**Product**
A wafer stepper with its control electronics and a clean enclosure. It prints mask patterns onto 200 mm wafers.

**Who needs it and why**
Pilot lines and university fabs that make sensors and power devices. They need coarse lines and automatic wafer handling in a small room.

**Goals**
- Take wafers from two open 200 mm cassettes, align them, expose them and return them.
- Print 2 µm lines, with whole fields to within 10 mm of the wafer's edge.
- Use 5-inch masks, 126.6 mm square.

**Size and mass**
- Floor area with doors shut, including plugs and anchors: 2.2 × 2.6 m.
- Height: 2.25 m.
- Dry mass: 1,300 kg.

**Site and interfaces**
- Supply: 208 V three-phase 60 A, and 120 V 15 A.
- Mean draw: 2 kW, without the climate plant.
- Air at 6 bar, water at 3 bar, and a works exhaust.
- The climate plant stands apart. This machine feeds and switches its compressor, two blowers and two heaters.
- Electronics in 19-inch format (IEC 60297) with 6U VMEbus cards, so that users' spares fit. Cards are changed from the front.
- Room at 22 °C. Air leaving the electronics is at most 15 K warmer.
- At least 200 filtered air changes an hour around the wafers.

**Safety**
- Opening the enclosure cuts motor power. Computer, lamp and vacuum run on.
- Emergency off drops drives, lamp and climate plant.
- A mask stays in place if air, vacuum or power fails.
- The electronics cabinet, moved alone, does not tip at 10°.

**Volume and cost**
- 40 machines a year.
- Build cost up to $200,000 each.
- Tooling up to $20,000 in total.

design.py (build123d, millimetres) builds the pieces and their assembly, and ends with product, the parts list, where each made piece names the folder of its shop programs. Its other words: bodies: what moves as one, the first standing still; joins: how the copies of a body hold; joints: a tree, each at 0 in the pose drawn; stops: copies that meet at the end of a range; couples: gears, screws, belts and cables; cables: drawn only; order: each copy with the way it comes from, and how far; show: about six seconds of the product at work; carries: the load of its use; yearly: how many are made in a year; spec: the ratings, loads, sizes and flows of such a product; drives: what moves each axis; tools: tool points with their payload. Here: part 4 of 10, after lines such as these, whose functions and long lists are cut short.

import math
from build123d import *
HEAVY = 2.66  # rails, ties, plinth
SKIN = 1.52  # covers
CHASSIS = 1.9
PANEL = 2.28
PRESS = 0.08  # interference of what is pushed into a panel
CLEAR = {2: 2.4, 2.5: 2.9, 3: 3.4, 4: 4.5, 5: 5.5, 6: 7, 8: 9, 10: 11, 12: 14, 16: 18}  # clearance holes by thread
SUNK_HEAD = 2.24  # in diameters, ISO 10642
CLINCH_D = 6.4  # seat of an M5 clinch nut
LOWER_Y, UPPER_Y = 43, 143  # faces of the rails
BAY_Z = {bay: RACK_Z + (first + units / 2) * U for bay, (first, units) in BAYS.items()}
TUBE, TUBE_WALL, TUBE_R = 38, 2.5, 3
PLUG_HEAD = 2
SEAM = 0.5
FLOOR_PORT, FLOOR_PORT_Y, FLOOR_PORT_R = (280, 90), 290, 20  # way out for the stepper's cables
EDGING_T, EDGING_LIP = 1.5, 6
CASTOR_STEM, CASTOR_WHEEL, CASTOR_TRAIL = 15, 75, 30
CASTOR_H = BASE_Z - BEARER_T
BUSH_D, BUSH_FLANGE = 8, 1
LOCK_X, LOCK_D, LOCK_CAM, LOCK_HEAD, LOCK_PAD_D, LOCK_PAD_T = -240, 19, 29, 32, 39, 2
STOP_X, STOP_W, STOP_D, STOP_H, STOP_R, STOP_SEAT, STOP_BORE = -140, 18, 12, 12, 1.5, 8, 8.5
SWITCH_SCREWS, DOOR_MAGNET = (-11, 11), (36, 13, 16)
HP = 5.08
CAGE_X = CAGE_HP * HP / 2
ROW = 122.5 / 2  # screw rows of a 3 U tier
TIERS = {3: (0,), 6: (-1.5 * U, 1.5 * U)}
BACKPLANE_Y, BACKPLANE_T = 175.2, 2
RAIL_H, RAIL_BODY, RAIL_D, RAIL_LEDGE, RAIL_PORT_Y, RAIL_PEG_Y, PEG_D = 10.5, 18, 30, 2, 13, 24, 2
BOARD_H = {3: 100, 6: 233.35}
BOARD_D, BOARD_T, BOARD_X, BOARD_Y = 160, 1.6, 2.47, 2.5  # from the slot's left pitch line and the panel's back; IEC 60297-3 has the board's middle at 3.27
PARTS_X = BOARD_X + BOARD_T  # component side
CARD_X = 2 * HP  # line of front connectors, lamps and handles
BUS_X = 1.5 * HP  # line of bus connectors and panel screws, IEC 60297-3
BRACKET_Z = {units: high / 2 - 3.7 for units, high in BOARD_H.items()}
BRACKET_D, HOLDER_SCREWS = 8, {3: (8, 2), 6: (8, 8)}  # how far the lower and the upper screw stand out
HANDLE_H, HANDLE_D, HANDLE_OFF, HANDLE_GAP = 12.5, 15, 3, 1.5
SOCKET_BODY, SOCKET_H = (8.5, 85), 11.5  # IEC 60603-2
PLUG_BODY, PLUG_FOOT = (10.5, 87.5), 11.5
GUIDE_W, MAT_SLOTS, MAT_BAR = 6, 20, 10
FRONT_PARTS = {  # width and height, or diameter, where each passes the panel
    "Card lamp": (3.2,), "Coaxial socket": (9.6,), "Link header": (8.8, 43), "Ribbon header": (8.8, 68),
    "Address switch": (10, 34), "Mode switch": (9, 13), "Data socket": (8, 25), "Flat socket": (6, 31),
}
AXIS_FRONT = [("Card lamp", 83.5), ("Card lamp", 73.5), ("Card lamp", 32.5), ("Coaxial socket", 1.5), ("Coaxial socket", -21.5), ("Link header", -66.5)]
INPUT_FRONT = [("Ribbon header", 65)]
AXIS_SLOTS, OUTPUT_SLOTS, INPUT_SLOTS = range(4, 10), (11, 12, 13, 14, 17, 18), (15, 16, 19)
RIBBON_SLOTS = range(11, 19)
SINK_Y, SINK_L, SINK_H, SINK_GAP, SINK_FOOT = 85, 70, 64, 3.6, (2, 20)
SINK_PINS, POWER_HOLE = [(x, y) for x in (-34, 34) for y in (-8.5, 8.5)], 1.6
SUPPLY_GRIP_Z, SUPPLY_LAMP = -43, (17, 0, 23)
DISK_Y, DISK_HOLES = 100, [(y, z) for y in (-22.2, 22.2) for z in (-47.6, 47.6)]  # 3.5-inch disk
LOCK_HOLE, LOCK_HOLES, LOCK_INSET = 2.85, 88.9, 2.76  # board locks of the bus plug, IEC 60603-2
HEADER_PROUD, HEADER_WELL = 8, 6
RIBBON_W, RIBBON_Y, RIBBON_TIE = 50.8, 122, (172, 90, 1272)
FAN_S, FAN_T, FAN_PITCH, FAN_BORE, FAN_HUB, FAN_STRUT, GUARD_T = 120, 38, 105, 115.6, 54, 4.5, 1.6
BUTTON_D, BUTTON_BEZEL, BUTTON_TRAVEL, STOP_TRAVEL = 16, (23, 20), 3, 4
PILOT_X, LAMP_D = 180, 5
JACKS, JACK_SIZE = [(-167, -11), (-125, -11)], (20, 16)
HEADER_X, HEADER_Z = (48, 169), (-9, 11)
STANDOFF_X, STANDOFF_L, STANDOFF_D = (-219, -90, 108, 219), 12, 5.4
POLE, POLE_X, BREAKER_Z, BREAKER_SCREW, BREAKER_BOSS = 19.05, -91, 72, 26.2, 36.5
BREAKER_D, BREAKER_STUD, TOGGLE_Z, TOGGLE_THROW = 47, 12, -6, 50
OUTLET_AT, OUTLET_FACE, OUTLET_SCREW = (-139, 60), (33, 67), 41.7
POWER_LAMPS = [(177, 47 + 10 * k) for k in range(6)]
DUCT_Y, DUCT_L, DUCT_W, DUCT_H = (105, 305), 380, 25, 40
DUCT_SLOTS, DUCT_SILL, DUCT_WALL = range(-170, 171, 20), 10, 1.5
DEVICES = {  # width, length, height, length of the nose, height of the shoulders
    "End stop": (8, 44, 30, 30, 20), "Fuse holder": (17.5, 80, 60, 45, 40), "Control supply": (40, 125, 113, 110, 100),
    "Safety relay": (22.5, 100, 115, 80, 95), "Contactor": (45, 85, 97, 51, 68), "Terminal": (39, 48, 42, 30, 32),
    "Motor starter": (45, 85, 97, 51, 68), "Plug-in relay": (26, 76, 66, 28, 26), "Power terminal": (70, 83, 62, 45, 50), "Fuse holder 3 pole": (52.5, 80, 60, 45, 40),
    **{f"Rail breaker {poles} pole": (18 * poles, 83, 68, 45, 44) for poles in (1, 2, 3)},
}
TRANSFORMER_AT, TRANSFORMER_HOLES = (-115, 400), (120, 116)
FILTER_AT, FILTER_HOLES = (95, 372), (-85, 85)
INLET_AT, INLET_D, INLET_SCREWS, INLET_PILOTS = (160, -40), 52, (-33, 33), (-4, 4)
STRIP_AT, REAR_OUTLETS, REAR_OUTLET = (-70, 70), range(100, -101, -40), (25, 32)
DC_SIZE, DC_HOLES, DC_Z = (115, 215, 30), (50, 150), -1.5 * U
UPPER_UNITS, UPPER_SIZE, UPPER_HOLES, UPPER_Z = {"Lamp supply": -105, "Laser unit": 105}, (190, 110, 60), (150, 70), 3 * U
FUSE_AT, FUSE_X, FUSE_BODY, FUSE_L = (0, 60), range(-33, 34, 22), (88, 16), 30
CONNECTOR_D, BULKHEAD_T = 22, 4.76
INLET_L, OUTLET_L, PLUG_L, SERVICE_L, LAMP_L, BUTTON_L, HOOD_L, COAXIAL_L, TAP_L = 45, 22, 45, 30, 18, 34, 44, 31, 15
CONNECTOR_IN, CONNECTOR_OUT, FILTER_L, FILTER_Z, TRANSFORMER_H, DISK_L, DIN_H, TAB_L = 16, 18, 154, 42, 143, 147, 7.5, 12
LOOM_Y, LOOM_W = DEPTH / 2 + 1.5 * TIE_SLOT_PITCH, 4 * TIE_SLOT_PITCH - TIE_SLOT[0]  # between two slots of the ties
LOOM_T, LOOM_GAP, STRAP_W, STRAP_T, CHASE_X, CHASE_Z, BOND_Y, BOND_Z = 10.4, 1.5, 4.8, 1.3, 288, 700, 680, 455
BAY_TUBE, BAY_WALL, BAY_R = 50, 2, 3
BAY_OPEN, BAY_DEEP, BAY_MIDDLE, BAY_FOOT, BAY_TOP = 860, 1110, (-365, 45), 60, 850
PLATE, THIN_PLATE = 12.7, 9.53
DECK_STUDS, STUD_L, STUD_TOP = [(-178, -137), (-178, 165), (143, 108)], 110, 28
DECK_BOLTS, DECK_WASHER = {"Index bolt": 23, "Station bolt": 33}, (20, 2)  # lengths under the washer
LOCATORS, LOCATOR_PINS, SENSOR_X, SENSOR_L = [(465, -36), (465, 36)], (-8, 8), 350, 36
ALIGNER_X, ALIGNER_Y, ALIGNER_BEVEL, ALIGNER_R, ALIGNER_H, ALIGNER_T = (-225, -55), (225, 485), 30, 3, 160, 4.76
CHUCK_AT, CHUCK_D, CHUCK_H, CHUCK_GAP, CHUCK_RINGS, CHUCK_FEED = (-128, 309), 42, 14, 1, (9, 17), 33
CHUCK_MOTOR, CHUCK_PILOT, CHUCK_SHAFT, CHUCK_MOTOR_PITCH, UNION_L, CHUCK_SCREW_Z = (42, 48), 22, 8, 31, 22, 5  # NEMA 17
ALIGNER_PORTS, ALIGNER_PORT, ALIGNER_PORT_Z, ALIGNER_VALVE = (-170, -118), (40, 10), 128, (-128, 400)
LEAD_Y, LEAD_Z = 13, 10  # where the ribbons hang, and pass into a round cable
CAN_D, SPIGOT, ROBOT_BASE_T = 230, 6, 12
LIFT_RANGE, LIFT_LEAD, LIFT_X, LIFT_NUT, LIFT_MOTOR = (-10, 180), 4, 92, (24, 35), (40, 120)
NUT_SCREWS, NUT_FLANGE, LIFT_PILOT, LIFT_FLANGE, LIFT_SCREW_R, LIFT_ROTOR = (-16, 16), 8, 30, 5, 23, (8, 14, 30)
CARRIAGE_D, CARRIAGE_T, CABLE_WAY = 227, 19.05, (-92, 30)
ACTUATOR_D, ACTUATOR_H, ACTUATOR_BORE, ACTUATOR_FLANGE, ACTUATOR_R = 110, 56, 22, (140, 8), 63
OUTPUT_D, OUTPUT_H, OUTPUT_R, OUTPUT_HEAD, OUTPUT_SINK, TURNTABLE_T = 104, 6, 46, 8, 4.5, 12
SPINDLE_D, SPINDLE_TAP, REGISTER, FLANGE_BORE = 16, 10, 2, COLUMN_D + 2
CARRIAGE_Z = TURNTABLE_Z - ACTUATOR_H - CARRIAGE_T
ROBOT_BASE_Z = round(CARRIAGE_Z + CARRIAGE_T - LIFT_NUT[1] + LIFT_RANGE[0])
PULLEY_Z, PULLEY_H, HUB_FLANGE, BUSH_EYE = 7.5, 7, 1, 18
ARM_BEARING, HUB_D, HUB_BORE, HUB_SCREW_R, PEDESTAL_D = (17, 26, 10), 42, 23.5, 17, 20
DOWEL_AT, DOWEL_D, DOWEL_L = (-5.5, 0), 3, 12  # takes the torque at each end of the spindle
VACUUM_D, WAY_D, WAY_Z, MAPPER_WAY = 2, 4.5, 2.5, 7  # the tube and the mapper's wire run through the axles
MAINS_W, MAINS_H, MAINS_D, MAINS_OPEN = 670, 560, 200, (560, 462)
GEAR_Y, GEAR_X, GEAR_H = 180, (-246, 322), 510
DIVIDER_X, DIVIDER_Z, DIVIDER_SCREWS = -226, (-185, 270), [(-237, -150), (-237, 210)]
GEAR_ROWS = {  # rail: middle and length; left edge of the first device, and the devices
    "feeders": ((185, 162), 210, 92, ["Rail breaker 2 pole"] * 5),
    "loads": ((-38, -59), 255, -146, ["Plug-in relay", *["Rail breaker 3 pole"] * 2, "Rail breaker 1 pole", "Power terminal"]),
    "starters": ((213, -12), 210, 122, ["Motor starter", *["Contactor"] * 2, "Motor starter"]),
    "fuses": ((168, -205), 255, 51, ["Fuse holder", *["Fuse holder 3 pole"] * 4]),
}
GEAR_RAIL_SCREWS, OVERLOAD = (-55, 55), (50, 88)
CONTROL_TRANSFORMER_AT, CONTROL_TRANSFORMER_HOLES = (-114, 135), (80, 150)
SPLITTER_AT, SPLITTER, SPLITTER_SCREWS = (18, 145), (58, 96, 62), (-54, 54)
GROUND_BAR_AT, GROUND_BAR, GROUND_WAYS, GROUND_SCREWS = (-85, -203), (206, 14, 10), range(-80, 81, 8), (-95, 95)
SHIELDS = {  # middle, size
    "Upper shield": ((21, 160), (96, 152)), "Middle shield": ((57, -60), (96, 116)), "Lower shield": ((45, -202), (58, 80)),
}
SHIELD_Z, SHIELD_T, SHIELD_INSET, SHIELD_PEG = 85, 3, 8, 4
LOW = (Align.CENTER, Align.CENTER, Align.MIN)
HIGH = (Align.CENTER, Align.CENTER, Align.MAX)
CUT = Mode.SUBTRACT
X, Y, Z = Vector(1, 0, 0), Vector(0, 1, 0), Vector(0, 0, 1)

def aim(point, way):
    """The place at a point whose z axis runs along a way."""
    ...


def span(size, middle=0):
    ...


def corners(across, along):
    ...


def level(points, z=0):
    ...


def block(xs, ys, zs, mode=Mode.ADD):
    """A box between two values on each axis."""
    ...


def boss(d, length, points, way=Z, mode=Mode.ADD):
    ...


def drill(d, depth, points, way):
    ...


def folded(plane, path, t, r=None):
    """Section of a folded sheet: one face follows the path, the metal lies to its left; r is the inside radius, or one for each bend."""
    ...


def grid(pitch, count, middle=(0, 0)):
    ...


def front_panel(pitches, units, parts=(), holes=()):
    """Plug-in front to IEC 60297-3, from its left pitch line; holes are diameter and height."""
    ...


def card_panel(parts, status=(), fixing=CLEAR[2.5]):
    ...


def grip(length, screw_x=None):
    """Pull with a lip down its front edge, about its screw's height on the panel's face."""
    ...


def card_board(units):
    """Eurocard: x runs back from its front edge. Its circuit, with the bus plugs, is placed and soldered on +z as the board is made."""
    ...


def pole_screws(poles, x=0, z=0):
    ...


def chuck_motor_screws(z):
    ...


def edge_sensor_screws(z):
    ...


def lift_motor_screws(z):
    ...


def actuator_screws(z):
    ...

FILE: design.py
def make_divider():
    """Parts the incoming supply from the branch circuits."""
    with BuildPart() as divider:
        extrude(folded(Plane.XY.offset(DIVIDER_Z[0]), [(DIVIDER_X, 30), (DIVIDER_X, GEAR_Y), (GEAR_X[0], GEAR_Y)], SKIN), DIVIDER_Z[1] - DIVIDER_Z[0], dir=Z)
        drill(CLEAR[4], SKIN, [(x, GEAR_Y, z) for x, z in DIVIDER_SCREWS], -Y)
    return divider.part


def shield_pegs(name):
    """From the shield's middle; both stand clear of the devices."""
    x, z = (size / 2 - SHIELD_INSET for size in SHIELDS[name][1])
    return [(-x, -z), (-x if name == "Lower shield" else x, z)]


def gear_screws():
    """Tapped holes of the gear plate: thread, height of the screw's seat, places."""
    def at(middle, offsets):
        return [(middle[0] + u, middle[1] + v) for u, v in offsets]

    return {
        "Chassis screw": (4, 1, [(x + u, z) for (x, z), *_ in GEAR_ROWS.values() for u in GEAR_RAIL_SCREWS]),
        "Cover screw": (5, 3, at(CONTROL_TRANSFORMER_AT, corners(*CONTROL_TRANSFORMER_HOLES)) + at(SPLITTER_AT, [(0, v) for v in SPLITTER_SCREWS])),
        "Earth screw": (5, GROUND_BAR[2], at(GROUND_BAR_AT, [(u, 0) for u in GROUND_SCREWS])),
    }


def make_gear_plate():
    """Seen from the front, with its face on z = 0."""
    (low, high), deep = span(GEAR_H), MAINS_D - SKIN - GEAR_Y
    with BuildPart() as plate:
        extrude(folded(Plane.YZ.offset(GEAR_X[0]), [(high, -deep), (high, 0), (low, 0), (low, -deep)], HEAVY), GEAR_X[1] - GEAR_X[0], dir=X)
        for d, _, points in [*gear_screws().values(), (4, SKIN, DIVIDER_SCREWS)]:
            drill(d, HEAVY, level(points), -Z)
        drill(SHIELD_PEG + SEAM, HEAVY, [(x + u, z + v, 0) for name, ((x, z), _) in SHIELDS.items() for u, v in shield_pegs(name)], -Z)
    return plate.part


def shield(name):
    with BuildPart() as pane:
        with BuildSketch():
            RectangleRounded(*SHIELDS[name][1], 3)
            with Locations(*shield_pegs(name)):
                Circle((SHIELD_PEG + SEAM) / 2, mode=CUT)
        extrude(amount=SHIELD_T)
    return pane.part


def make_upper_shield():
    return shield("Upper shield")


def make_middle_shield():
    return shield("Middle shield")


def make_lower_shield():
    return shield("Lower shield")


# ---------------------------------------------------------------- Bought fasteners and fittings

HEADS = {  # diameter and height
    "ISO7045": {2: (4, 1.6), 2.5: (5, 2.1), 3: (5.6, 2.4), 4: (8, 3.1), 6: (12, 4.6)},
    "ISO7380": {5: (9.5, 2.75), 6: (10.5, 3.3), 8: (14, 4.4)},
    "ISO4762": {2.5: (4.5, 2.5), 3: (5.5, 3), 4: (7, 4), 5: (8.5, 5), 6: (10, 6), 8: (13, 8), 10: (16, 10), 16: (24, 16)},
}
# Threads in the rack's steel sheet and tube and in the gear plate are 2.5 to 4 pitches long: their screws take half the standard torque.
SCREWS = {
    "Rack screw": ("ISO7045", 6, 12), "Frame screw": ("ISO7380", 6, 10), "Post screw": ("ISO4762", 8, 25),
    "Cover screw": ("ISO7380", 5, 10), "Rail screw": ("ISO7045", 4, 12),
    "Chassis screw": ("ISO7045", 4, 6), "Fan screw": ("ISO7045", 4, 45), "Small screw": ("ISO7045", 3, 6),
    "Cage screw": ("ISO7045", 2.5, 8),
    "Earth screw": ("ISO7380", 5, 16), "Lid screw": ("ISO7045", 2, 5), "Motor screw": ("ISO7045", 3, 8),
    "Spindle screw": ("ISO4762", 3, 16), "Wrist screw": ("ISO4762", 3, 25), "Axle screw": ("ISO4762", 3, 35),
    "Drive screw": ("ISO4762", 4, 16), "Rod foot screw": ("ISO4762", 5, 20),
    "Hub screw": ("ISO10642", 3, 8), "Rib screw": ("ISO10642", 4, 20), "Rod head screw": ("ISO10642", 5, 30),
    "Platform screw": ("ISO10642", 6, 20), "Flange screw": ("ISO10642", 6, 25), "Sensor screw": ("ISO10642", 4, 40),
    "Mounting screw": ("ISO4762", 6, 20), "Bridge bolt": ("ISO4762", 16, 240),
}


def hexagon(across, z):
    with BuildSketch(Plane.XY.offset(z)) as outline:
        RegularPolygon(across / 2, 6, major_radius=False)
    return outline.sketch

def make_screw(name):
    standard, d, length = SCREWS[name]
    across, high = HEADS[standard][d]
    with BuildPart() as screw:
        Cylinder(across / 2, high, align=LOW)
        rim = screw.edges().sort_by(Axis.Z)[-1]
        if standard == "ISO4762" or d < 5:
            chamfer(rim, high * (0.1 if standard == "ISO4762" else 0.4))
        else:
            fillet(rim, 0.7 * high)
        Cylinder(d / 2, length, align=HIGH)
        if standard == "ISO7045":
            with Locations((0, 0, high)):
                Box(0.9 * d, 0.2 * d, high, mode=CUT)
                Box(0.2 * d, 0.9 * d, high, mode=CUT)
        else:
            extrude(hexagon(round(d * (0.75 if standard == "ISO4762" else 0.63)), high), -0.55 * high, mode=CUT)
    return screw.part


def make_sunk_screw(name):
    _, d, length = SCREWS[name]
    with BuildPart() as screw:
        Cylinder(d / 2, length, align=HIGH)
        Cone(d / 2, SUNK_HEAD * d / 2, (SUNK_HEAD - 1) * d / 2, align=HIGH)
        extrude(hexagon(round(1.25 * d) / 2, 0), -0.4 * d, mode=CUT)
    return screw.part


def make_nut(d, across, high):
    with BuildPart() as nut:
        extrude(hexagon(across, 0), high)
        Hole(d / 2)
    return nut.part


def make_set_screw():
    with BuildPart() as screw:
        Cylinder(2.5, 5, align=HIGH)
        extrude(hexagon(2.5, 0), -2, mode=CUT)
    return screw.part


def make_dowel():
    with BuildPart() as dowel:
        Cylinder(DOWEL_D / 2, DOWEL_L, align=LOW)
        chamfer(dowel.edges().filter_by(GeomType.CIRCLE), 0.2)
    return dowel.part


def make_pivot_screw():
    """ISO 7379 shoulder screw, about the foot of its shoulder."""
    with BuildPart() as screw:
        Cylinder(2.5, 9.5, align=HIGH)
        Cylinder(5.95 / 2, 6, align=LOW)
        boss(10, 4.5, [(0, 0, 6)])
        extrude(hexagon(3, 10.5), -2.5, mode=CUT)
    return screw.part


def make_pivot_bush():
    with BuildPart() as bush:
        Cylinder(6, BUSH_FLANGE, align=LOW)
        Cylinder(BUSH_D / 2, 3, align=HIGH)
        Hole(3.01)
    return bush.part


def make_clinch_nut():
    with BuildPart() as nut:
        Cylinder(8.7 / 2, 2, align=LOW)
        Cylinder(CLINCH_D / 2, 0.9, align=HIGH)
        Hole(2.5)
    return nut.part


def make_standoff():
    with BuildPart() as standoff:
        Cylinder((STANDOFF_D + PRESS) / 2, STANDOFF_L, align=LOW)
        drill(3, 7, [(0, 0, STANDOFF_L)], -Z)
    return standoff.part


def make_earth_tab():
    with BuildPart() as tab:
        block(span(10), (-0.4, 20), (0, 0.8))
        Box(6.3, 0.8, TAB_L, align=LOW)
    return tab.part


def port_outline(more):
    with BuildSketch(mode=Mode.PRIVATE) as outline:
        RectangleRounded(*(size + 2 * more for size in FLOOR_PORT), FLOOR_PORT_R + more)
    return outline.sketch


def make_edging():
    """Rubber channel, laid round the floor port."""
    with BuildPart() as edging:
        extrude(port_outline(EDGING_LIP) - port_outline(-EDGING_T), SKIN / 2 + EDGING_T, both=True)
        extrude(port_outline(EDGING_LIP) - port_outline(0), SKIN / 2, both=True, mode=CUT)
    return edging.part


def make_cable_tie():
    across, along = HEAVY + LOOM_T, LOOM_W + 1.4
    with BuildPart() as strap:
        with BuildSketch():
            with Locations(((HEAVY - LOOM_T) / 2, 0)):
                RectangleRounded(across + 2 * STRAP_T, along + 2 * STRAP_T, 0.5 + STRAP_T)
                RectangleRounded(across, along, 0.5, mode=CUT)
        extrude(amount=STRAP_W / 2, both=True)
        block((-LOOM_T - 6, -LOOM_T), span(8, along / 2 - 8), span(8))  # ratchet head
    return strap.part


def make_tube_plug():
    bore = TUBE - 2 * TUBE_WALL
    with BuildPart() as plug:
        with BuildSketch():
            RectangleRounded(TUBE, TUBE, TUBE_R)
        extrude(amount=PLUG_HEAD)
        with BuildSketch():
            RectangleRounded(bore, bore, 1)
            Rectangle(bore - 4, bore - 4, mode=CUT)
        extrude(amount=-8)
    return plug.part


def make_castor_plate():
    with BuildPart() as plate:
        extrude(hexagon(22, 0), -4)
        Cylinder(6, CASTOR_STEM, align=LOW)
        boss(46, 3, [(0, 0, -7)])  # upper ball race
        Cylinder(5, 14.2, align=HIGH)  # king pin
        boss(14, 2.4, [(0, 0, -14.2)], -Z)
    return plate.part


def make_castor_fork():
    axle = (-CASTOR_TRAIL, CASTOR_WHEEL / 2 - CASTOR_H)
    with BuildPart() as fork:
        with BuildSketch(Plane.XZ):
            Polygon((25, -11.5), (-25, -11.5), (axle[0] - 10, axle[1]), (axle[0] + 7, axle[1] - 7), (25, -20), align=None)
            with Locations(axle):
                Circle(10.4)
        extrude(amount=18.5, both=True)
        block(span(120), span(32), (-14, -CASTOR_H), CUT)
        boss(50, 4.5, [(0, 0, -11.5)])  # lower ball race
        drill(10.1, 15, [(0, 0, 0)], -Z)
        boss(8, 41, [(axle[0], -20.5, axle[1])], Y)
    return fork.part


def make_castor_wheel():
    with BuildPart() as wheel:
        with Locations(aim((-CASTOR_TRAIL, 0, CASTOR_WHEEL / 2 - CASTOR_H), Y)):
            Cylinder(CASTOR_WHEEL / 2, 25)
            fillet(wheel.edges().filter_by(GeomType.CIRCLE), 4)
            Cylinder(10, 31.8)
            Cylinder(4.05, 32, mode=CUT)
    return wheel.part


def make_levelling_foot():
    with BuildPart() as foot:
        with BuildSketch(Plane.XZ):
            Polygon((0, 0), (40, 0), (40, 5), (13, 15), (6, 15), (6, 128), (0, 128), align=None)
        revolve(axis=Axis.Z)
        extrude(hexagon(17, 21), 7)
    return foot.part


def make_lock_barrel(length, head, high):
    with BuildPart() as barrel:
        Cylinder(LOCK_D / 2, length, align=HIGH)
        Box(LOCK_D, 16, 2 * length, mode=Mode.INTERSECT)
        Cylinder(head / 2, high, align=LOW)
        chamfer(barrel.edges().group_by(Axis.Z)[-1], 0.5 * high)
        Hole(6.55)
    return barrel.part


def make_lock_plug(length, high):
    root = -length - 0.2
    with BuildPart() as plug:
        with Locations((0, 0, high)):
            Cylinder(6.5, high - root, align=HIGH)
            Box(2.3, 7.8, 30, mode=CUT)  # keyway
        with BuildSketch(Plane.XY.offset(root)):  # cam
            with Locations(((8 - LOCK_CAM) / 2, 0)):
                RectangleRounded(LOCK_CAM + 8, 16, 5)
        extrude(amount=-2)
        extrude(hexagon(11, root - 2), -3)  # head of its screw
    return plug.part


def make_door_switch():
    with BuildPart() as switch:
        Box(36, STOP_D - 2, 20, align=LOW)
        with Locations(*[(x, 0, 20) for x in SWITCH_SCREWS]):
            CounterBoreHole(CLEAR[4] / 2, 4.2, 20 - STOP_SEAT)
    return switch.part


def make_door_magnet():
    with BuildPart() as magnet:
        Box(*DOOR_MAGNET, align=LOW)
        fillet(magnet.edges().filter_by(Axis.Z), 2)
    return magnet.part


# ---------------------------------------------------------------- Bought cage and card parts

def make_card_guide(slots):
    """Guides side by side, tied by a bar over each rail; about the middle of their seat, from the first slot's pitch line."""
    reach, groove, floor = BACKPLANE_Y / 2 - RAIL_PEG_Y, BOARD_X + BOARD_T / 2, ROW - (BOARD_H[3] + RAIL_H) / 2 - 0.15
    lines = [4 * HP * slot for slot in range(slots)]
    pegged = lines[::6]
    with BuildPart() as guide:
        for y in (-reach, reach):
            block((groove - GUIDE_W / 2, lines[-1] + groove), span(MAT_BAR, y), (0, floor))
        with Locations(*[(x + groove, 0, 0) for x in lines]):
            Box(GUIDE_W, 2 * reach + MAT_BAR, floor + 2.2, align=LOW)
            with Locations((0, 0, floor)):
                Box(BOARD_T + 0.3, BACKPLANE_Y, 3, align=LOW, mode=CUT)
        for x in pegged:
            with Locations(*[(x + HP, y, 0) for y in (-reach, reach)]):
                if x == pegged[len(pegged) // 2]:
                    Cylinder(PEG_D / 2, RAIL_LEDGE + 1, align=HIGH)
                else:
                    Box(PEG_D / 2, PEG_D / 2, RAIL_LEDGE + 1, align=HIGH)  # relieved, so that one pair of pegs locates the mat
    return guide.part


def make_card_handle():
    return grip(4 * HP - HANDLE_GAP, 0)


def card_brackets(units):
    """Two solder-in brackets on a bar that stiffens the panel."""
    with BuildPart() as brackets:
        block((1 - CARD_X, PARTS_X - CARD_X - SEAM), (0, 2), span(2 * BRACKET_Z[units]))
        for z in span(2 * BRACKET_Z[units]):
            block((1 - CARD_X, 0), (0, 2), span(6, z))
            block((PARTS_X - CARD_X, 3), (0, BRACKET_D), span(6, z))
            drill(2.5, BRACKET_D, [(0, 0, z)], Y)
    return brackets.part


def make_card_holder(units):
    """Each bracket has a captive screw, which goes into a handle or into the panel."""
    with BuildPart() as holder:
        add(card_brackets(units))
        for z, proud in zip(span(2 * BRACKET_Z[units]), HOLDER_SCREWS[units]):
            boss(2.5, BRACKET_D + proud, [(0, BRACKET_D, z)], -Y)
            boss(*HEADS["ISO4762"][2.5], [(0, BRACKET_D, z)], Y)
    return holder.part


def make_bought_front(parts, handles):
    """A catalogue card's panel, with its handles and the two screws that hold it to the brackets."""
    handle = make_card_handle()
    with BuildPart() as front:
        add(card_panel(parts, fixing=2.5))
        for end in (HERE, OVER):
            with Locations(Pos(CARD_X, -PANEL, 0) * end * Pos(0, 0, -BRACKET_Z[6])):
                boss(2.5, PANEL + BRACKET_D, [(0, 0, 0)], Y)
                if handles:
                    add(handle)
    return front.part


def make_bus_plug():
    """IEC 60603-2 type C, on the card's rear edge; y from the panel's back."""
    edge, floor = BOARD_Y + BOARD_D, BACKPLANE_Y - SOCKET_H
    with BuildPart() as plug:
        block((PARTS_X - BUS_X, 0), (edge - 6, edge), span(94))
        block((PARTS_X - BUS_X, PLUG_BODY[0] / 2), (edge - PLUG_FOOT, edge), span(PLUG_BODY[1]))
        block(span(PLUG_BODY[0]), (edge, floor + 7), span(PLUG_BODY[1]))
        boss(LOCK_HOLE - 0.15, BOARD_T + 1, [(PARTS_X - BUS_X, edge - LOCK_INSET, z) for z in span(LOCK_HOLES)], -X)
        block(span(SOCKET_BODY[0] + 0.2), (floor, floor + 7), span(SOCKET_BODY[1] + 0.2), CUT)
    return Pos(BUS_X - CARD_X, 0, 0) * plug.part


def make_supply_socket():
    """IEC 60603-2 type H15 with tabs, screwed straight to the rear rails."""
    with BuildPart() as socket:
        block(span(14), (0, BACKPLANE_T), span(2 * ROW + 7))
        block(span(12), (0, 8), span(85))
        block(span(SOCKET_BODY[0]), (-SOCKET_H, 0), span(SOCKET_BODY[1]))
        drill(CLEAR[2.5], BACKPLANE_T, [(0, 0, z) for z in (-ROW, ROW)], Y)
    return socket.part


def front_part(name, proud):
    """Right-angle part: its foot is soldered to the board and its nose passes the panel."""
    size = FRONT_PARTS[name]
    with BuildPart() as part:
        block((PARTS_X - CARD_X, size[0] / 2), (BOARD_Y, BOARD_Y + 9), span(size[-1] + 1))
        if size[1:]:
            block(span(size[0]), (-PANEL - proud, BOARD_Y), span(size[1]))
        else:
            boss(size[0] - 0.1, BOARD_Y + PANEL + proud, [(0, BOARD_Y, 0)], -Y)
    return part.part


def make_card_lamp():
    with BuildPart() as lamp:
        add(front_part("Card lamp", 1.5))
        chamfer(lamp.edges().sort_by(Axis.Y)[0], 0.7)
    return lamp.part


def make_coaxial_socket():
    with BuildPart() as socket:
        add(front_part("Coaxial socket", 12))
        drill(6, 8, [(0, -PANEL - 12, 0)], Y)
    return socket.part


def ganged(name, part):
    """The axis card's like parts, in one housing."""
    heights = [z for other, z in AXIS_FRONT if other == name]
    with BuildPart() as gang:
        block((PARTS_X - CARD_X + 2, 0), (BOARD_Y, BOARD_Y + 9), (heights[0], heights[-1]))  # bridges the resistors
        with Locations(*[(0, 0, z) for z in heights]):
            add(part)
    return gang.part


def make_card_header(name):
    wide, long = FRONT_PARTS[name]
    face = -PANEL - HEADER_PROUD
    with BuildPart() as header:
        add(front_part(name, HEADER_PROUD + 8))
        block(span(wide), (face - 8, face), span(long - 9), CUT)  # leaves the two latches
        block(span(HEADER_WELL), (face, face + HEADER_WELL), span(long - 12), CUT)
    return header.part


def make_panel_header():
    """Two ports, one over the other."""
    wide, long = FRONT_PARTS["Ribbon header"]
    face, foot = -PANEL - HEADER_PROUD, STANDOFF_L - PANEL
    with BuildPart() as header:
        block(span(long), (1, foot - 4), HEADER_Z)
        for z in HEADER_Z:
            block(span(long), (face - 8, foot), span(wide, z))
            block(span(long - 9), (face - 8, face), span(wide, z), CUT)
            block(span(long - 12), (face, face + HEADER_WELL), span(HEADER_WELL, z), CUT)
    return header.part


def make_code_switch(name, ways):
    with BuildPart() as switch:
        add(front_part(name, 2))
        with Locations((0, -PANEL - 2, 0)):
            with Locations(*[((-1) ** (k // 2), 0, (k - (ways - 1) / 2) * HP / 2) for k in range(ways)]):
                Box(3, 2, 1.5, mode=CUT)
    return switch.part


def make_card_socket(name, proud):
    wide, long = FRONT_PARTS[name]
    with BuildPart() as socket:
        add(front_part(name, proud))
        block(span(wide - 3), span(4, -PANEL - proud), span(long - 4), CUT)
    return socket.part


def make_data_plug():
    """D-sub plug in its hood, about the panel's face."""
    with BuildPart() as plug:
        with BuildSketch(Plane.YZ):
            Polygon((-1, 16.5), (-16, 16.5), (-36, 7), (-36, -7), (-16, -16.5), (-1, -16.5), align=None)
        extrude(amount=7.5, both=True)
        chamfer(plug.edges().filter_by(Plane.YZ), 1.5)
        boss(10, 9, [(0, -HOOD_L, 0)], Y)
        block(span(FRONT_PARTS["Data socket"][0]), (-6, 0), span(FRONT_PARTS["Data socket"][1]), CUT)
    return plug.part


def make_coaxial_plug():
    with BuildPart() as plug:
        boss(14, 14, [(0, -3, 0)], -Y)
        boss(8, 15, [(0, -COAXIAL_L, 0)], Y)
        drill(FRONT_PARTS["Coaxial socket"][0] - 0.1, 12, [(0, 0, 0)], -Y)
    return plug.part


def make_bought_board(rows, chip, parts, holder=card_brackets):
    """A catalogue card's board with its larger chips, bus plugs, front parts and panel brackets."""
    shapes = {"Data socket": make_card_socket("Data socket", 6), "Flat socket": make_card_socket("Flat socket", 3), "Coaxial socket": make_coaxial_socket(),
              "Card lamp": make_card_lamp(), "Mode switch": make_code_switch("Mode switch", 4)}
    fittings = [(make_bus_plug(), TIERS[6]), (holder(6), [0]), *((shapes[part], [z]) for part, z in parts)]
    with BuildPart() as board:
        add(card_board(6))
        for fitting, heights in fittings:
            with Locations(*[Plane.YZ.location.inverse() * Pos(CARD_X - BOARD_X, -BOARD_Y, z) for z in heights]):
                add(fitting)
        with Locations((BOARD_D / 2, 0, BOARD_T)):
            with GridLocations(42, 200 / rows, 3, rows):
                Box(chip, min(chip, 140 / rows), 3.5, align=LOW)
    return board.part


def make_heat_sink():
    """Stands on two solder feet over the power stage, with its fins upright in the air stream."""
    with BuildPart() as sink:
        block((SINK_GAP, 8.5), span(SINK_L), span(SINK_H))
        with Locations((18.5, 0, 0)):
            with GridLocations(0, (SINK_L - 2) / 8, 1, 9):
                Box(20, 2, SINK_H)
        for y in span(SINK_L - SINK_FOOT[0]):
            block((0, SINK_GAP), span(SINK_FOOT[0], y), span(SINK_FOOT[1]))
        boss(POWER_HOLE - 0.2, BOARD_T + 1, [(0, y, z) for y, z in SINK_PINS], -X)
    return sink.part


def make_plug_in_supply(pitches):
    edge, plug = BOARD_Y + BOARD_D, make_bus_plug()
    with BuildPart() as supply:
        add(front_panel(pitches, 3))
        block((BOARD_X, PARTS_X), (BOARD_Y, edge), span(BOARD_H[3]))
        block((PARTS_X, pitches * HP - 3), (0, edge - 9), span(92))
        with Locations(*[(pitches * HP - 3, y, 0) for y in range(15, 145, 10)]):
            Box(20, 6, 92, mode=CUT)  # cooling ribs
        with Locations((CARD_X, 0, 0)):
            add(plug)
        with Locations(aim(Vector(SUPPLY_LAMP) - Y * PANEL, -Y)):
            Cone(2.2, 1.4, 2, align=LOW)  # lamp
    return supply.part


def make_disk():
    with BuildPart() as disk:
        block((-24, 0), span(DISK_L), span(101.6))
        fillet(disk.edges().filter_by(Axis.X), 4)
        boss(92, 2, [(-24, -22, 0)], -X)
        drill(3, 5, [(0, y, z) for y, z in DISK_HOLES], -X)
    return disk.part


def slot_x(slot, line=CARD_X):
    """Middle of a computer slot, or another line of it."""
    return 4 * HP * slot + line - CAGE_X


def ribbon(stations, thick):
    """Flat cable through stations: each a point, and the way in which its width lies there."""
    points = [Vector(point) for point, _ in stations]
    marks = [0]
    for a, b in zip(points, points[1:]):
        marks.append(marks[-1] + (b - a).length)
    path = Edge.make_spline(points)
    sections = []
    for k in range(3 * len(points) - 2):
        first, part = min(k // 3, len(points) - 2), k / 3
        part -= first
        at = (marks[first] + part * (marks[first + 1] - marks[first])) / marks[-1]
        along = path.tangent_at(at)
        across = Vector(stations[first][1]) * (1 - part) + Vector(stations[first + 1][1]) * part
        sections.append(Wire.make_rect(RIBBON_W, thick, Plane(path.position_at(at), across - along * across.dot(along), along)))
    return Solid.make_loft(sections)


def make_ribbon_harness():
    """Runs over the input and output cards, folds back, climbs and parts for the interface panel; drawn in its place in the rack."""
    z, top = BAY_Z["computer"] + INPUT_FRONT[0][1], BAY_Z["interface"]
    seat, plug = UPPER_Y - PANEL - HEADER_PROUD + HEADER_WELL, FRONT_PARTS["Ribbon header"][1] - 12
    x, y, tie = RIBBON_TIE
    last, (left, right) = slot_x(RIBBON_SLOTS[-1]), HEADER_X
    trunk = [((last, RIBBON_Y - 2, z), Z), ((198, RIBBON_Y - 2, z), Z), ((234, RIBBON_Y - 3, z), Z), ((253, 105, z), Z), ((241, 88, z - 2), Z),
             ((215, 85, z - 15), (0, 0.5, 0.85)), ((188, 87, z - 24), (0, 0.95, 0.3)), ((x - 3, y - 2, z - 2), Y), ((x, y, z + 50), Y), ((x, y, tie - 1), Y)]
    to_right = [((x + 2, y, tie + 1), Y), ((x + 3, y, tie + 40), (-0.25, 1, 0)), ((right + 2, 92, top - 35), (-0.8, 0.6, 0)),
                ((right, 98, top - 2), -X), ((right, 110, top + 11), -X), ((right, RIBBON_Y, top + HEADER_Z[1]), -X)]
    to_left = [((x - 2, y, tie + 1), Y), ((x - 6, y, tie + 13), Y), ((x - 24, y, tie + 24), Y), ((115, y, tie + 26), (0, 1, 0.2)), ((74, y, tie + 30), (0.1, 1, 0.4)), ((42, y, tie + 60), (0.5, 1, 0.3)),
               ((28, 86, top - 28), (0.7, 1, 0)), ((32, 82, top - 2), (0.9, 0.4, -0.3)), ((left - 6, 98, top + 12), (1, 0, -0.2)), ((left, RIBBON_Y, top + HEADER_Z[1]), X)]
    runs = [ribbon(trunk, 3), ribbon(to_right, 1.5), ribbon(to_left, 1.5)]
    with BuildPart() as harness:
        block((slot_x(RIBBON_SLOTS[0]) - 5, last - 2), (RIBBON_Y - 6, RIBBON_Y - 3), span(RIBBON_W, z))
        for slot in RIBBON_SLOTS:
            block(span(HEADER_WELL, slot_x(slot)), (RIBBON_Y - 5, seat), span(plug, z))
        for column in HEADER_X:
            for row in HEADER_Z:
                block(span(plug, column), (RIBBON_Y - 3, seat), span(HEADER_WELL, top + row))
            block(span(RIBBON_W, column), (RIBBON_Y + 5, RIBBON_Y + 6.5), [top + row for row in HEADER_Z])
        block(span(10, x), span(RIBBON_W + 4, y), span(6, tie))
        add(runs)
    return harness.part


def make_link_ribbon():
    """Chains the axis cards; about the first card's header."""
    reach, face = (len(AXIS_SLOTS) - 1) * 4 * HP, -PANEL - HEADER_PROUD
    with BuildPart() as link:
        block((-3, reach + 3), (face - 7, face - 6), span(20))
        for k in range(len(AXIS_SLOTS)):
            block(span(HEADER_WELL, 4 * HP * k), (face - 6, face + HEADER_WELL), span(FRONT_PARTS["Link header"][1] - 12))
    return link.part


# ---------------------------------------------------------------- Bought fans, controls and power parts

def make_fan_frame():
    with BuildPart() as frame:
        with BuildSketch(Plane.XY, Plane.XY.offset(FAN_T - 5)):
            RectangleRounded(FAN_S, FAN_S, 6)
        extrude(amount=5)
        Cylinder(FAN_S / 2 - 0.2, FAN_T, align=LOW)
        Hole(FAN_BORE / 2)
        Cylinder(FAN_HUB / 2, FAN_STRUT, align=LOW)
        Box(FAN_BORE + 1, 4.6, FAN_STRUT, align=LOW)
        Box(4.6, FAN_BORE + 1, FAN_STRUT, align=LOW)
        Cylinder(20, FAN_T - 8, align=LOW)  # stator, with the bearings inside
        boss(9, FAN_T + GUARD_T, level(corners(FAN_PITCH, FAN_PITCH)))  # closed corners, for through screws
        with BuildSketch(Plane.XY.offset(FAN_T)):  # finger guard
            for r in (56, 47, 38, 29, 20):
                Circle(r)
                Circle(r - GUARD_T, mode=CUT)
            for turn in (45, -45):
                Rectangle(FAN_PITCH * math.sqrt(2), 2 * GUARD_T, rotation=turn)
        extrude(amount=GUARD_T)
        drill(4.3, FAN_T + GUARD_T, level(corners(FAN_PITCH, FAN_PITCH)), Z)
    return frame.part


def make_fan_rotor():
    low, high, tip = FAN_STRUT + 0.4, FAN_T - 1, FAN_BORE / 2 - 1.5
    with BuildPart() as blade:
        for r, lean in ((FAN_HUB / 2 - 5, 55), (tip + 2, 32)):
            c, s = math.cos(math.radians(lean)), math.sin(math.radians(lean))
            with BuildSketch(Plane((r, 0, (low + high) / 2), (0, c, s), (1, 0, 0))):
                Rectangle((high - low - 4) / s, 1.4)
        loft()
        Cylinder(tip, FAN_T, align=LOW, mode=Mode.INTERSECT)
    with BuildPart() as rotor:
        boss(FAN_HUB, high - low, [(0, 0, low)])
        with PolarLocations(0, 5):
            add(blade.part)
        drill(40.2, FAN_T - 7.9, [(0, 0, 0)], Z)
    return rotor.part


def make_button_body():
    with BuildPart() as body:
        Box(*BUTTON_BEZEL, 7, align=LOW)
        block(*(span(s - 2.8) for s in BUTTON_BEZEL), (2, 7), CUT)
        Cylinder(BUTTON_D / 2, 14, align=HIGH)
        Box(11, 11, BUTTON_L, align=HIGH)  # contact block
        drill(8.1, 12, [(0, 0, 2)], -Z)
    return body.part


def make_button_cap():
    with BuildPart() as cap:
        block(*(span(s - 3) for s in BUTTON_BEZEL), (2 + BUTTON_TRAVEL, 10.5))
        chamfer(cap.edges().group_by(Axis.Z)[-1], 0.8)
        boss(8, 10, [(0, 0, 2 + BUTTON_TRAVEL)], -Z)
    return cap.part


def make_emergency_stop_body():
    with BuildPart() as body:
        Cylinder(10, 5, align=LOW)
        Cylinder(BUTTON_D / 2, 14, align=HIGH)
        Box(11, 11, BUTTON_L, align=HIGH)
        drill(13.1, 6 + STOP_TRAVEL, [(0, 0, 5)], -Z)
    return body.part


def make_emergency_stop_head():
    with BuildPart() as head:
        boss(30, 14, [(0, 0, 11)])
        fillet(head.edges().sort_by(Axis.Z)[-1], 7)
        boss(13, 12, [(0, 0, -1)])
    return head.part


def make_panel_lamp():
    with BuildPart() as lamp:
        Cone(3.4, 2, 3, align=LOW)
        Cylinder((LAMP_D + PRESS) / 2, LAMP_L, align=HIGH)
    return lamp.part


def make_lamp_bar():
    """About the first lamp."""
    lamp, offsets = make_panel_lamp(), [z - POWER_LAMPS[0][1] for _, z in POWER_LAMPS]
    with BuildPart() as bar:
        block(span(1), (0, offsets[-1]), (0, 0.6))
        with Locations(*[(0, y) for y in offsets]):
            add(lamp)
    return bar.part


def make_network_jack():
    with BuildPart() as jack:
        block(span(JACK_SIZE[0]), (-PANEL - 1, STANDOFF_L - PANEL), span(JACK_SIZE[1]))
        block(span(11.8), (-PANEL - 1, 8), span(7, 1), CUT)
        block(span(5), (-PANEL - 1, 8), (-5.5, 0), CUT)
    return jack.part


def toggle_outline(turns, play=0):
    """A breaker's drum and lever, seen along its axle, at each of these angles."""
    with BuildSketch(Plane.YZ) as outline:
        with Locations((0, TOGGLE_Z)):
            Circle(8 + play)
            for turn in turns:
                Rectangle(5, 25, rotation=turn, align=(Align.CENTER, Align.MIN))
    return outline.sketch


def make_breaker(poles):
    half = TOGGLE_THROW / 2
    with BuildPart() as breaker:
        Box(poles * POLE - 0.2, 63.5, BREAKER_D, align=HIGH)
        Box(poles * POLE - 0.2, BREAKER_BOSS, 3.5, align=LOW)
        extrude(toggle_outline((-half, -half / 3, half / 3, half), 0.05), poles * POLE / 2 - 3.9, both=True, mode=CUT)
        drill(3, 5, [(x, y, 0) for x, y in pole_screws(poles)], -Z)
        boss(5, BREAKER_STUD, [(x, y, -BREAKER_D) for x, y in pole_screws(poles)], -Z)
    return breaker.part


def make_toggle(poles):
    with BuildPart() as toggle:
        extrude(toggle_outline([-TOGGLE_THROW / 2]), poles * POLE / 2 - 4, both=True)
    return toggle.part


def make_service_outlet():
    """NEMA 5-15R duplex with test and reset keys."""
    with BuildPart() as outlet:
        with BuildSketch():
            RectangleRounded(*OUTLET_FACE, 2)
        extrude(amount=6)
        Box(42, 70, SERVICE_L, align=HIGH)
        Box(20, 2 * OUTLET_SCREW + 12, 4, align=HIGH)
        drill(3, 4, [(0, y, 0) for y in span(2 * OUTLET_SCREW)], -Z)
        with BuildSketch(Plane.XY.offset(6)):
            with Locations((0, 24), (0, -19)):
                with GridLocations(12.7, 0, 2, 1):
                    Rectangle(2, 7.5)
                with Locations((0, -9)):
                    Circle(2.6)
        extrude(amount=-12, mode=CUT)
        for y in (-4, 4):
            block(span(13), span(5.5, y), (6, 7.5))
    return outlet.part


def blades(mode):
    with Locations((-2, -7, 4), (2, 0, 4), (-2, 7, 4)):
        Box(4, 2, 30, mode=mode)


def make_outlet_strip():
    wide, high = REAR_OUTLET
    with BuildPart() as strip:
        with BuildSketch(Plane.XY.offset(-OUTLET_L)):
            with Locations(*[(x, 0) for x in REAR_OUTLETS]):
                RectangleRounded(wide - SEAM, high - SEAM, 2)
        extrude(amount=OUTLET_L + 4)
        block(span(2 * REAR_OUTLETS[0] + wide + 3), span(high + 3), (CHASSIS, 4))
        with Locations(*[(x, 0) for x in REAR_OUTLETS]):
            Box(wide + 1, 8, 3, align=HIGH)  # barbs
            blades(CUT)
    return strip.part


def make_outlet_plug():
    with BuildPart() as plug:
        with BuildSketch(Plane.XY.offset(4)):
            RectangleRounded(*REAR_OUTLET, 4)
        extrude(amount=28, taper=4)
        boss(11, PLUG_L - 4, [(0, 0, 4)])
        blades(Mode.ADD)
    return plug.part


def make_mains_inlet():
    with BuildPart() as inlet:
        boss(INLET_D - SEAM, INLET_L + 5, [(0, 0, -INLET_L)])
        Cylinder(39, 5, align=HIGH)
        drill(INLET_D - 5, 25, [(0, 0, 5)], -Z)
        with Locations((0, 0, -20)):
            with PolarLocations(13, 4):
                Box(1.8, 8, 20, align=LOW)
        boss(2.5, 14, [(x, 0, -20) for x in INLET_PILOTS])
        drill(3, 5, [(x, 0, 0) for x in INLET_SCREWS], -Z)
    return inlet.part


def make_circular_connector():
    with BuildPart() as connector:
        Cylinder(15, 3, align=LOW)
        boss(CONNECTOR_D, CONNECTOR_IN + CONNECTOR_OUT, [(0, 0, -CONNECTOR_IN)])
        drill(CONNECTOR_D - 4, 12, [(0, 0, CONNECTOR_OUT)], -Z)
    return connector.part


def make_circular_plug():
    with BuildPart() as plug:
        boss(CONNECTOR_D + 4, PLUG_L - CONNECTOR_OUT, [(0, 0, CONNECTOR_OUT)])
        chamfer(plug.edges().sort_by(Axis.Z)[-1], 4)
        boss(CONNECTOR_D - 4, 11, [(0, 0, CONNECTOR_OUT)], -Z)
    return plug.part


def make_device_rail(length, screws):
    """IEC 60715, 35 x 7.5."""
    with BuildPart() as rail:
        block(span(length), span(27), (0, DIN_H))
        block(span(length), span(35), (DIN_H - 1, DIN_H))
        block(span(length), span(25), (1, DIN_H), CUT)
        drill(CLEAR[4], 1, [(x, 0, 0) for x in screws], Z)
    return rail.part


def wire_entries(name, end):
    wide, long, _, _, shoulder = DEVICES[name]
    ways, below = min(3, max(1, int(wide // 13))), OVERLOAD[0] * (name == "Motor starter" and end < 0)
    return [(x, end * long / 2 - below, 0.55 * shoulder) for x, _ in grid((wide / ways, 0), (ways, 1))]


def make_device(name):
    """Rail device, about the rail's face."""
    (wide, long, high, nose, shoulder), relay = DEVICES[name], overload_relay()
    poles = [x for x, _, _ in wire_entries(name, 1)]
    with BuildPart() as device:
        block(span(wide), span(long), (-5.5, shoulder))
        block(span(wide), span(nose), (0, high))
        block(span(wide), span(34), (-5.5, 0), CUT)
        block(span(wide), span(35), (-1, 0), CUT)
        if name == "Motor starter":
            with Locations((0, -long / 2)):
                add(relay)
        with Locations(*wire_entries(name, -1), *wire_entries(name, 1)):
            Box(min(wide - 1.6, 8), 2, 8, mode=CUT)
        drill(min(wide - 2.4, (long - nose) / 2 - 2, 7), 4, [(x, end * (long + nose) / 4, shoulder) for end in (-1, 1) for x in poles], -Z)  # clamping screws
        for x in poles * name.startswith("Fuse holder"):
            block(span(13.5, x), span(nose - 8), (high, high + 3))  # carrier, with its grip
            block(span(13.5, x), span(4, nose / 2 - 6), (high, high + 9))
        for x in poles * name.startswith("Rail breaker"):
            block(span(8, x), (-14, 0), (high, high + 5))  # toggles and their tie bar
            block(span(wide - 4), (-4, 1), (high + 5, high + 10))
        if name in ("Contactor", "Motor starter"):
            block(span(wide / 2), span(14), (high - 3, high), CUT)  # the armature shows here
            block(span(8), span(8), (high - 3, high))
        if name in ("Control supply", "Safety relay"):
            with Locations(*[(0, y, z) for y in span(long) for z in range(8, 40, 6)]):
                Box(wide - 8, 2, 2.5, mode=CUT)  # air slots
    return device.part


def make_wire_duct():
    with BuildPart() as duct:
        Box(DUCT_L, DUCT_W, DUCT_H, align=LOW)
        block(span(DUCT_L), span(DUCT_W - 2 * DUCT_WALL), (2, DUCT_H), CUT)
        with Locations(*[(x, 0, DUCT_SILL) for x in DUCT_SLOTS]):
            Box(8, 2 * DUCT_W, DUCT_H, align=LOW, mode=CUT)
        block(span(DUCT_L), span(DUCT_W + 1 + 2 * DUCT_WALL), (DUCT_H - 2, DUCT_H + DUCT_WALL))  # cover
    return duct.part


def make_transformer():
    with BuildPart() as transformer:
        block(span(96), span(132), (30, 102))  # windings
        fillet(transformer.edges().filter_by(Axis.Z), 18)
        block(span(150), span(80), (3, 128))  # core
        Box(150, 136, 3, align=LOW)
        block(span(90), span(20), (128, TRANSFORMER_H))  # terminals
        drill(CLEAR[5], 3, [(x, y, 0) for x, y in corners(*TRANSFORMER_HOLES)], Z)
    return transformer.part


def make_line_filter():
    with BuildPart() as case:
        Box(130, 70, 65, align=LOW)
        fillet(case.edges().filter_by(Axis.Z), 4)
        Box(184, 70, 2, align=LOW)
        block(span(FILTER_L), span(44), span(20, FILTER_Z))  # terminals
        drill(CLEAR[4], 2, [(x, 0, 0) for x in FILTER_HOLES], Z)
    return case.part


def make_enclosed_supply():
    """On its base, with the covered terminals at -y."""
    wide, long, high = DC_SIZE
    with BuildPart() as supply:
        Box(wide, long, high, align=LOW)
        block(span(wide), (-long / 2, 17 - long / 2), (1.5, high), CUT)
        block(span(87), (2 - long / 2, 17 - long / 2), (0, high - 5))
        with BuildSketch(Plane.XY.offset(high)):
            with Locations((0, long / 2 - 38)):
                Circle(30)
                Circle(13, mode=CUT)
            with Locations((0, -35)):
                with GridLocations(10, 45, 9, 2):
                    Rectangle(4, 36)
        extrude(amount=-1, mode=CUT)
        drill(4, 4.5, [(x, y, 0) for x, y in corners(*DC_HOLES)], Z)
    return supply.part


def make_upper_unit():
    """On its base; supply and data come in at -y, and its output leaves at +y."""
    _, long, high = UPPER_SIZE
    with BuildPart() as unit:
        Box(*UPPER_SIZE, align=LOW)
        chamfer(unit.edges().group_by(Axis.Z)[-1], 2)
        with BuildSketch(Plane.XY.offset(high)), GridLocations(12, 0, 13, 1):
            Rectangle(4, long - 40)
        extrude(amount=-1, mode=CUT)
        drill(4, 4.5, level(corners(*UPPER_HOLES)), Z)
    return unit.part


def make_fuse_strip():
    """About the panel's face."""
    long, wide = FUSE_BODY
    with BuildPart() as strip:
        Box(long, wide, FUSE_L, align=HIGH)
        Box(long + 4, wide + 4, 2, align=LOW)
        block(span(long + 1.4), span(8), (-PANEL - 3, -PANEL))  # barbs
        boss(12, 8, [(x, 0, 0) for x in FUSE_X])
        block(span(long), span(1.2), (6.5, 8), CUT)
    return strip.part


# ---------------------------------------------------------------- Bought parts of the loader

def make_bay_foot():
    bore = BAY_TUBE - 2 * BAY_WALL + PRESS
    with BuildPart() as foot:
        with BuildSketch(Plane.XZ):
            Polygon((0, 0), (40, 0), (40, 5), (14, 16), (8, 16), (8, BAY_FOOT), (0, BAY_FOOT), align=None)
        revolve(axis=Axis.Z)
        extrude(hexagon(24, BAY_FOOT - 5), -13)
        with BuildSketch(), Locations((0, -35)):  # tab for a floor anchor
            SlotCenterToCenter(50, 36, 90)
        extrude(amount=4)
        drill(CLEAR[12], 4, [(0, -60, 0)], Z)
        for size, r, high in ((BAY_TUBE, BAY_R, -5), (bore, BAY_R - BAY_WALL, 22)):
            with BuildSketch(Plane.XY.offset(BAY_FOOT)):
                RectangleRounded(size, size, r)
            extrude(amount=high)
    return foot.part


def make_deck_bolt(name):
    (across, high), washer = HEADS["ISO4762"][10], DECK_WASHER[1]
    with BuildPart() as bolt:
        Cylinder(across / 2, washer + high, align=LOW)
        chamfer(bolt.edges().sort_by(Axis.Z)[-1], 1)
        boss(*DECK_WASHER, [(0, 0, 0)])
        Cylinder(5, DECK_BOLTS[name], align=HIGH)
        extrude(hexagon(8, washer + high), -high / 2, mode=CUT)
    return bolt.part


def make_deck_stud():
    with BuildPart() as stud:
        Cylinder(6, STUD_L, align=HIGH)
        chamfer(stud.edges().filter_by(GeomType.CIRCLE), SEAM)
    return stud.part


def make_cassette_locator():
    with BuildPart() as locator:
        Box(28, 14, 7, align=LOW)
        chamfer(locator.edges().group_by(Axis.Z)[-1], 3)
        boss(4 + PRESS, 8, [(x, 0, 0) for x in LOCATOR_PINS], -Z)
    return locator.part


def make_cassette_sensor():
    with BuildPart() as sensor:
        Cylinder(4, SENSOR_L - 6, align=HIGH)
        Cylinder(2.5, SENSOR_L, align=HIGH)
    return sensor.part

def make_aligner_post():
    with BuildPart() as post:
        extrude(hexagon(10, 0), ALIGNER_H)
        Cylinder(2.5, 10, align=HIGH)
        drill(5, 10, [(0, 0, ALIGNER_H)], -Z)
    return post.part


def make_aligner_lead():
    """Two panel connectors, whose ribbons meet and pass into a round cable; about the case's face."""
    (wide, high), (left, right) = ALIGNER_PORT, ALIGNER_PORTS
    with BuildPart() as lead:
        with Locations(*[(x, ALIGNER_PORT_Z) for x in ALIGNER_PORTS]):
            Box(wide, high, 10, align=HIGH)
            Box(wide + 8, high + 4, LEAD_Y + 4, align=LOW)
            block(span(wide - 2), span(high + 4), (LEAD_Y + 1, LEAD_Y + 4), CUT)  # leaves the two latches
        with BuildSketch(Plane.XY.offset(LEAD_Y)):
            for x, half in ((left, wide / 2 - 2), (right, wide / 4)):
                Polygon((left - half, LEAD_Z), (left + half, LEAD_Z), (x + half, ALIGNER_PORT_Z), (x - half, ALIGNER_PORT_Z), align=None)
        extrude(amount=1)
        boss(12, wide, [(left - wide / 2, LEAD_Z, LEAD_Y)], X)
    return lead.part


def make_chuck_motor():
    with BuildPart() as motor:
        Box(CHUCK_MOTOR[0], *CHUCK_MOTOR, align=HIGH)
        chamfer(motor.edges().filter_by(Axis.Z), 4)
        Cylinder(CHUCK_PILOT / 2, 2, align=LOW)
        boss(30, UNION_L, [(0, 0, -CHUCK_MOTOR[1])], -Z)  # encoder and rotary union
        drill(CHUCK_SHAFT + 0.1, CHUCK_MOTOR[1], [(0, 0, 2)], -Z)
        Hole(VACUUM_D / 2)
        drill(3, 5, chuck_motor_screws(0), -Z)
    return motor.part


def make_chuck_shaft():
    top = ALIGNER_T + CHUCK_GAP + CHUCK_H - 2
    with BuildPart() as shaft:
        boss(CHUCK_SHAFT, top + CHUCK_MOTOR[1] - 2.1, [(0, 0, top)], -Z)
        block((CHUCK_SHAFT / 2 - SEAM, CHUCK_SHAFT), span(CHUCK_SHAFT), span(6, ALIGNER_T + CHUCK_GAP + CHUCK_SCREW_Z), CUT)
        Hole(VACUUM_D / 2)
    return shaft.part


def make_edge_sensor():
    """Looks down past the wafer's rim at a line of cells."""
    with BuildPart() as sensor:
        block(span(26), (-20, 55), (0, 42))
        block(span(26), (-20, 15), span(18, CHUCK_GAP + CHUCK_H + 3), CUT)
        chamfer(sensor.edges().group_by(Axis.Z)[-1], 1.5)
        drill(4, 9, edge_sensor_screws(0), Z)
    return sensor.part


def make_vacuum_valve():
    """Hangs under a plate by its threaded port."""
    with BuildPart() as valve:
        Cylinder(6, PLATE, align=LOW)
        extrude(hexagon(17, 0), -6)
        block(span(16), span(24), (-6, -50))
        boss(10, 12, [(0, 0, -50)], -Z)  # push-in fitting for the house vacuum
        Hole(VACUUM_D / 2)
    return valve.part


def make_lift_motor():
    size, long = LIFT_MOTOR
    with BuildPart() as motor:
        Box(size, size, long, align=HIGH)
        chamfer(motor.edges().filter_by(Axis.Z), 13.5)
        Box(size, size, LIFT_FLANGE, align=HIGH)
        Cylinder(LIFT_PILOT / 2 - 0.02, 2.5, align=LOW)
        drill(LIFT_ROTOR[1] + 0.1, LIFT_ROTOR[2] + 7.6, [(0, 0, 2.5)], -Z)
        drill(LIFT_PILOT + 0.1, 5.2, [(0, 0, 0.1 - LIFT_ROTOR[2])], -Z)
        drill(CLEAR[4], LIFT_FLANGE, lift_motor_screws(0), -Z)
    return motor.part


def make_lift_rotor():
    bore, outside, deep = LIFT_ROTOR
    with BuildPart() as rotor:
        Cylinder(outside / 2, deep, align=HIGH)
        Hole(bore / 2)
        boss(LIFT_PILOT, 5, [(0, 0, -deep)], -Z)
    return rotor.part


def make_lift_screw():
    """With a stop collar at each end of the nut's travel; about the nut's seat."""
    foot = ROBOT_BASE_Z - ROBOT_BASE_T - LIFT_ROTOR[2] - CARRIAGE_Z - CARRIAGE_T
    low, high = LIFT_RANGE[0] + NUT_FLANGE - LIFT_NUT[1], LIFT_RANGE[1] + NUT_FLANGE
    with BuildPart() as screw:
        boss(LIFT_ROTOR[0], low - foot, [(0, 0, foot)])
        boss(12, high - low, [(0, 0, low)])
        boss(20, 6, [(0, 0, low - 6), (0, 0, high)])
    return screw.part


def make_lift_nut():
    with BuildPart() as nut:
        Cylinder(20, NUT_FLANGE, align=LOW)
        Box(30, 40, 2 * NUT_FLANGE, mode=Mode.INTERSECT)
        boss(*LIFT_NUT, [(0, 0, NUT_FLANGE)], -Z)
        Hole(6.05)
        drill(CLEAR[4], NUT_FLANGE, [(0, y, 0) for y in NUT_SCREWS], Z)
    return nut.part


def make_sleeve(bore, outside, length):
    with BuildPart() as sleeve:
        Cylinder(outside / 2, length, align=LOW)
        Hole(bore / 2)
    return sleeve.part


def make_bearing_ring(outer):
    bore, outside, wide = ARM_BEARING
    with BuildPart() as ring:
        add(make_sleeve(PEDESTAL_D + SEAM, outside, wide) if outer else make_sleeve(bore, PEDESTAL_D, wide))
        boss(HUB_BORE + 0.06 * outer, wide - 4 + 0.06 * outer, [(0, 0, 2 - 0.03 * outer)], mode=CUT if outer else Mode.ADD)
        Hole(bore / 2)
    return ring.part


def make_spindle_bush():
    with BuildPart() as bush:
        Cylinder(SPINDLE_D / 2 + 4, 1, align=LOW)
        Cylinder(BUSH_EYE / 2, 8, align=HIGH)
        Hole(SPINDLE_D / 2 + 0.05)
    return bush.part


def make_actuator_case():
    high = ACTUATOR_H - OUTPUT_H - SEAM
    with BuildPart() as case:
        Cylinder(ACTUATOR_D / 2, high, align=LOW)
        chamfer(case.edges().sort_by(Axis.Z)[-1], 2)
        Cylinder(ACTUATOR_FLANGE[0] / 2, ACTUATOR_FLANGE[1], align=LOW)
        with Locations((0, 0, high)):
            CounterBoreHole(ACTUATOR_BORE / 2, OUTPUT_D / 2 - 1.95, 12.1, high)
        drill(CLEAR[4], ACTUATOR_FLANGE[1], actuator_screws(0), Z)
    return case.part
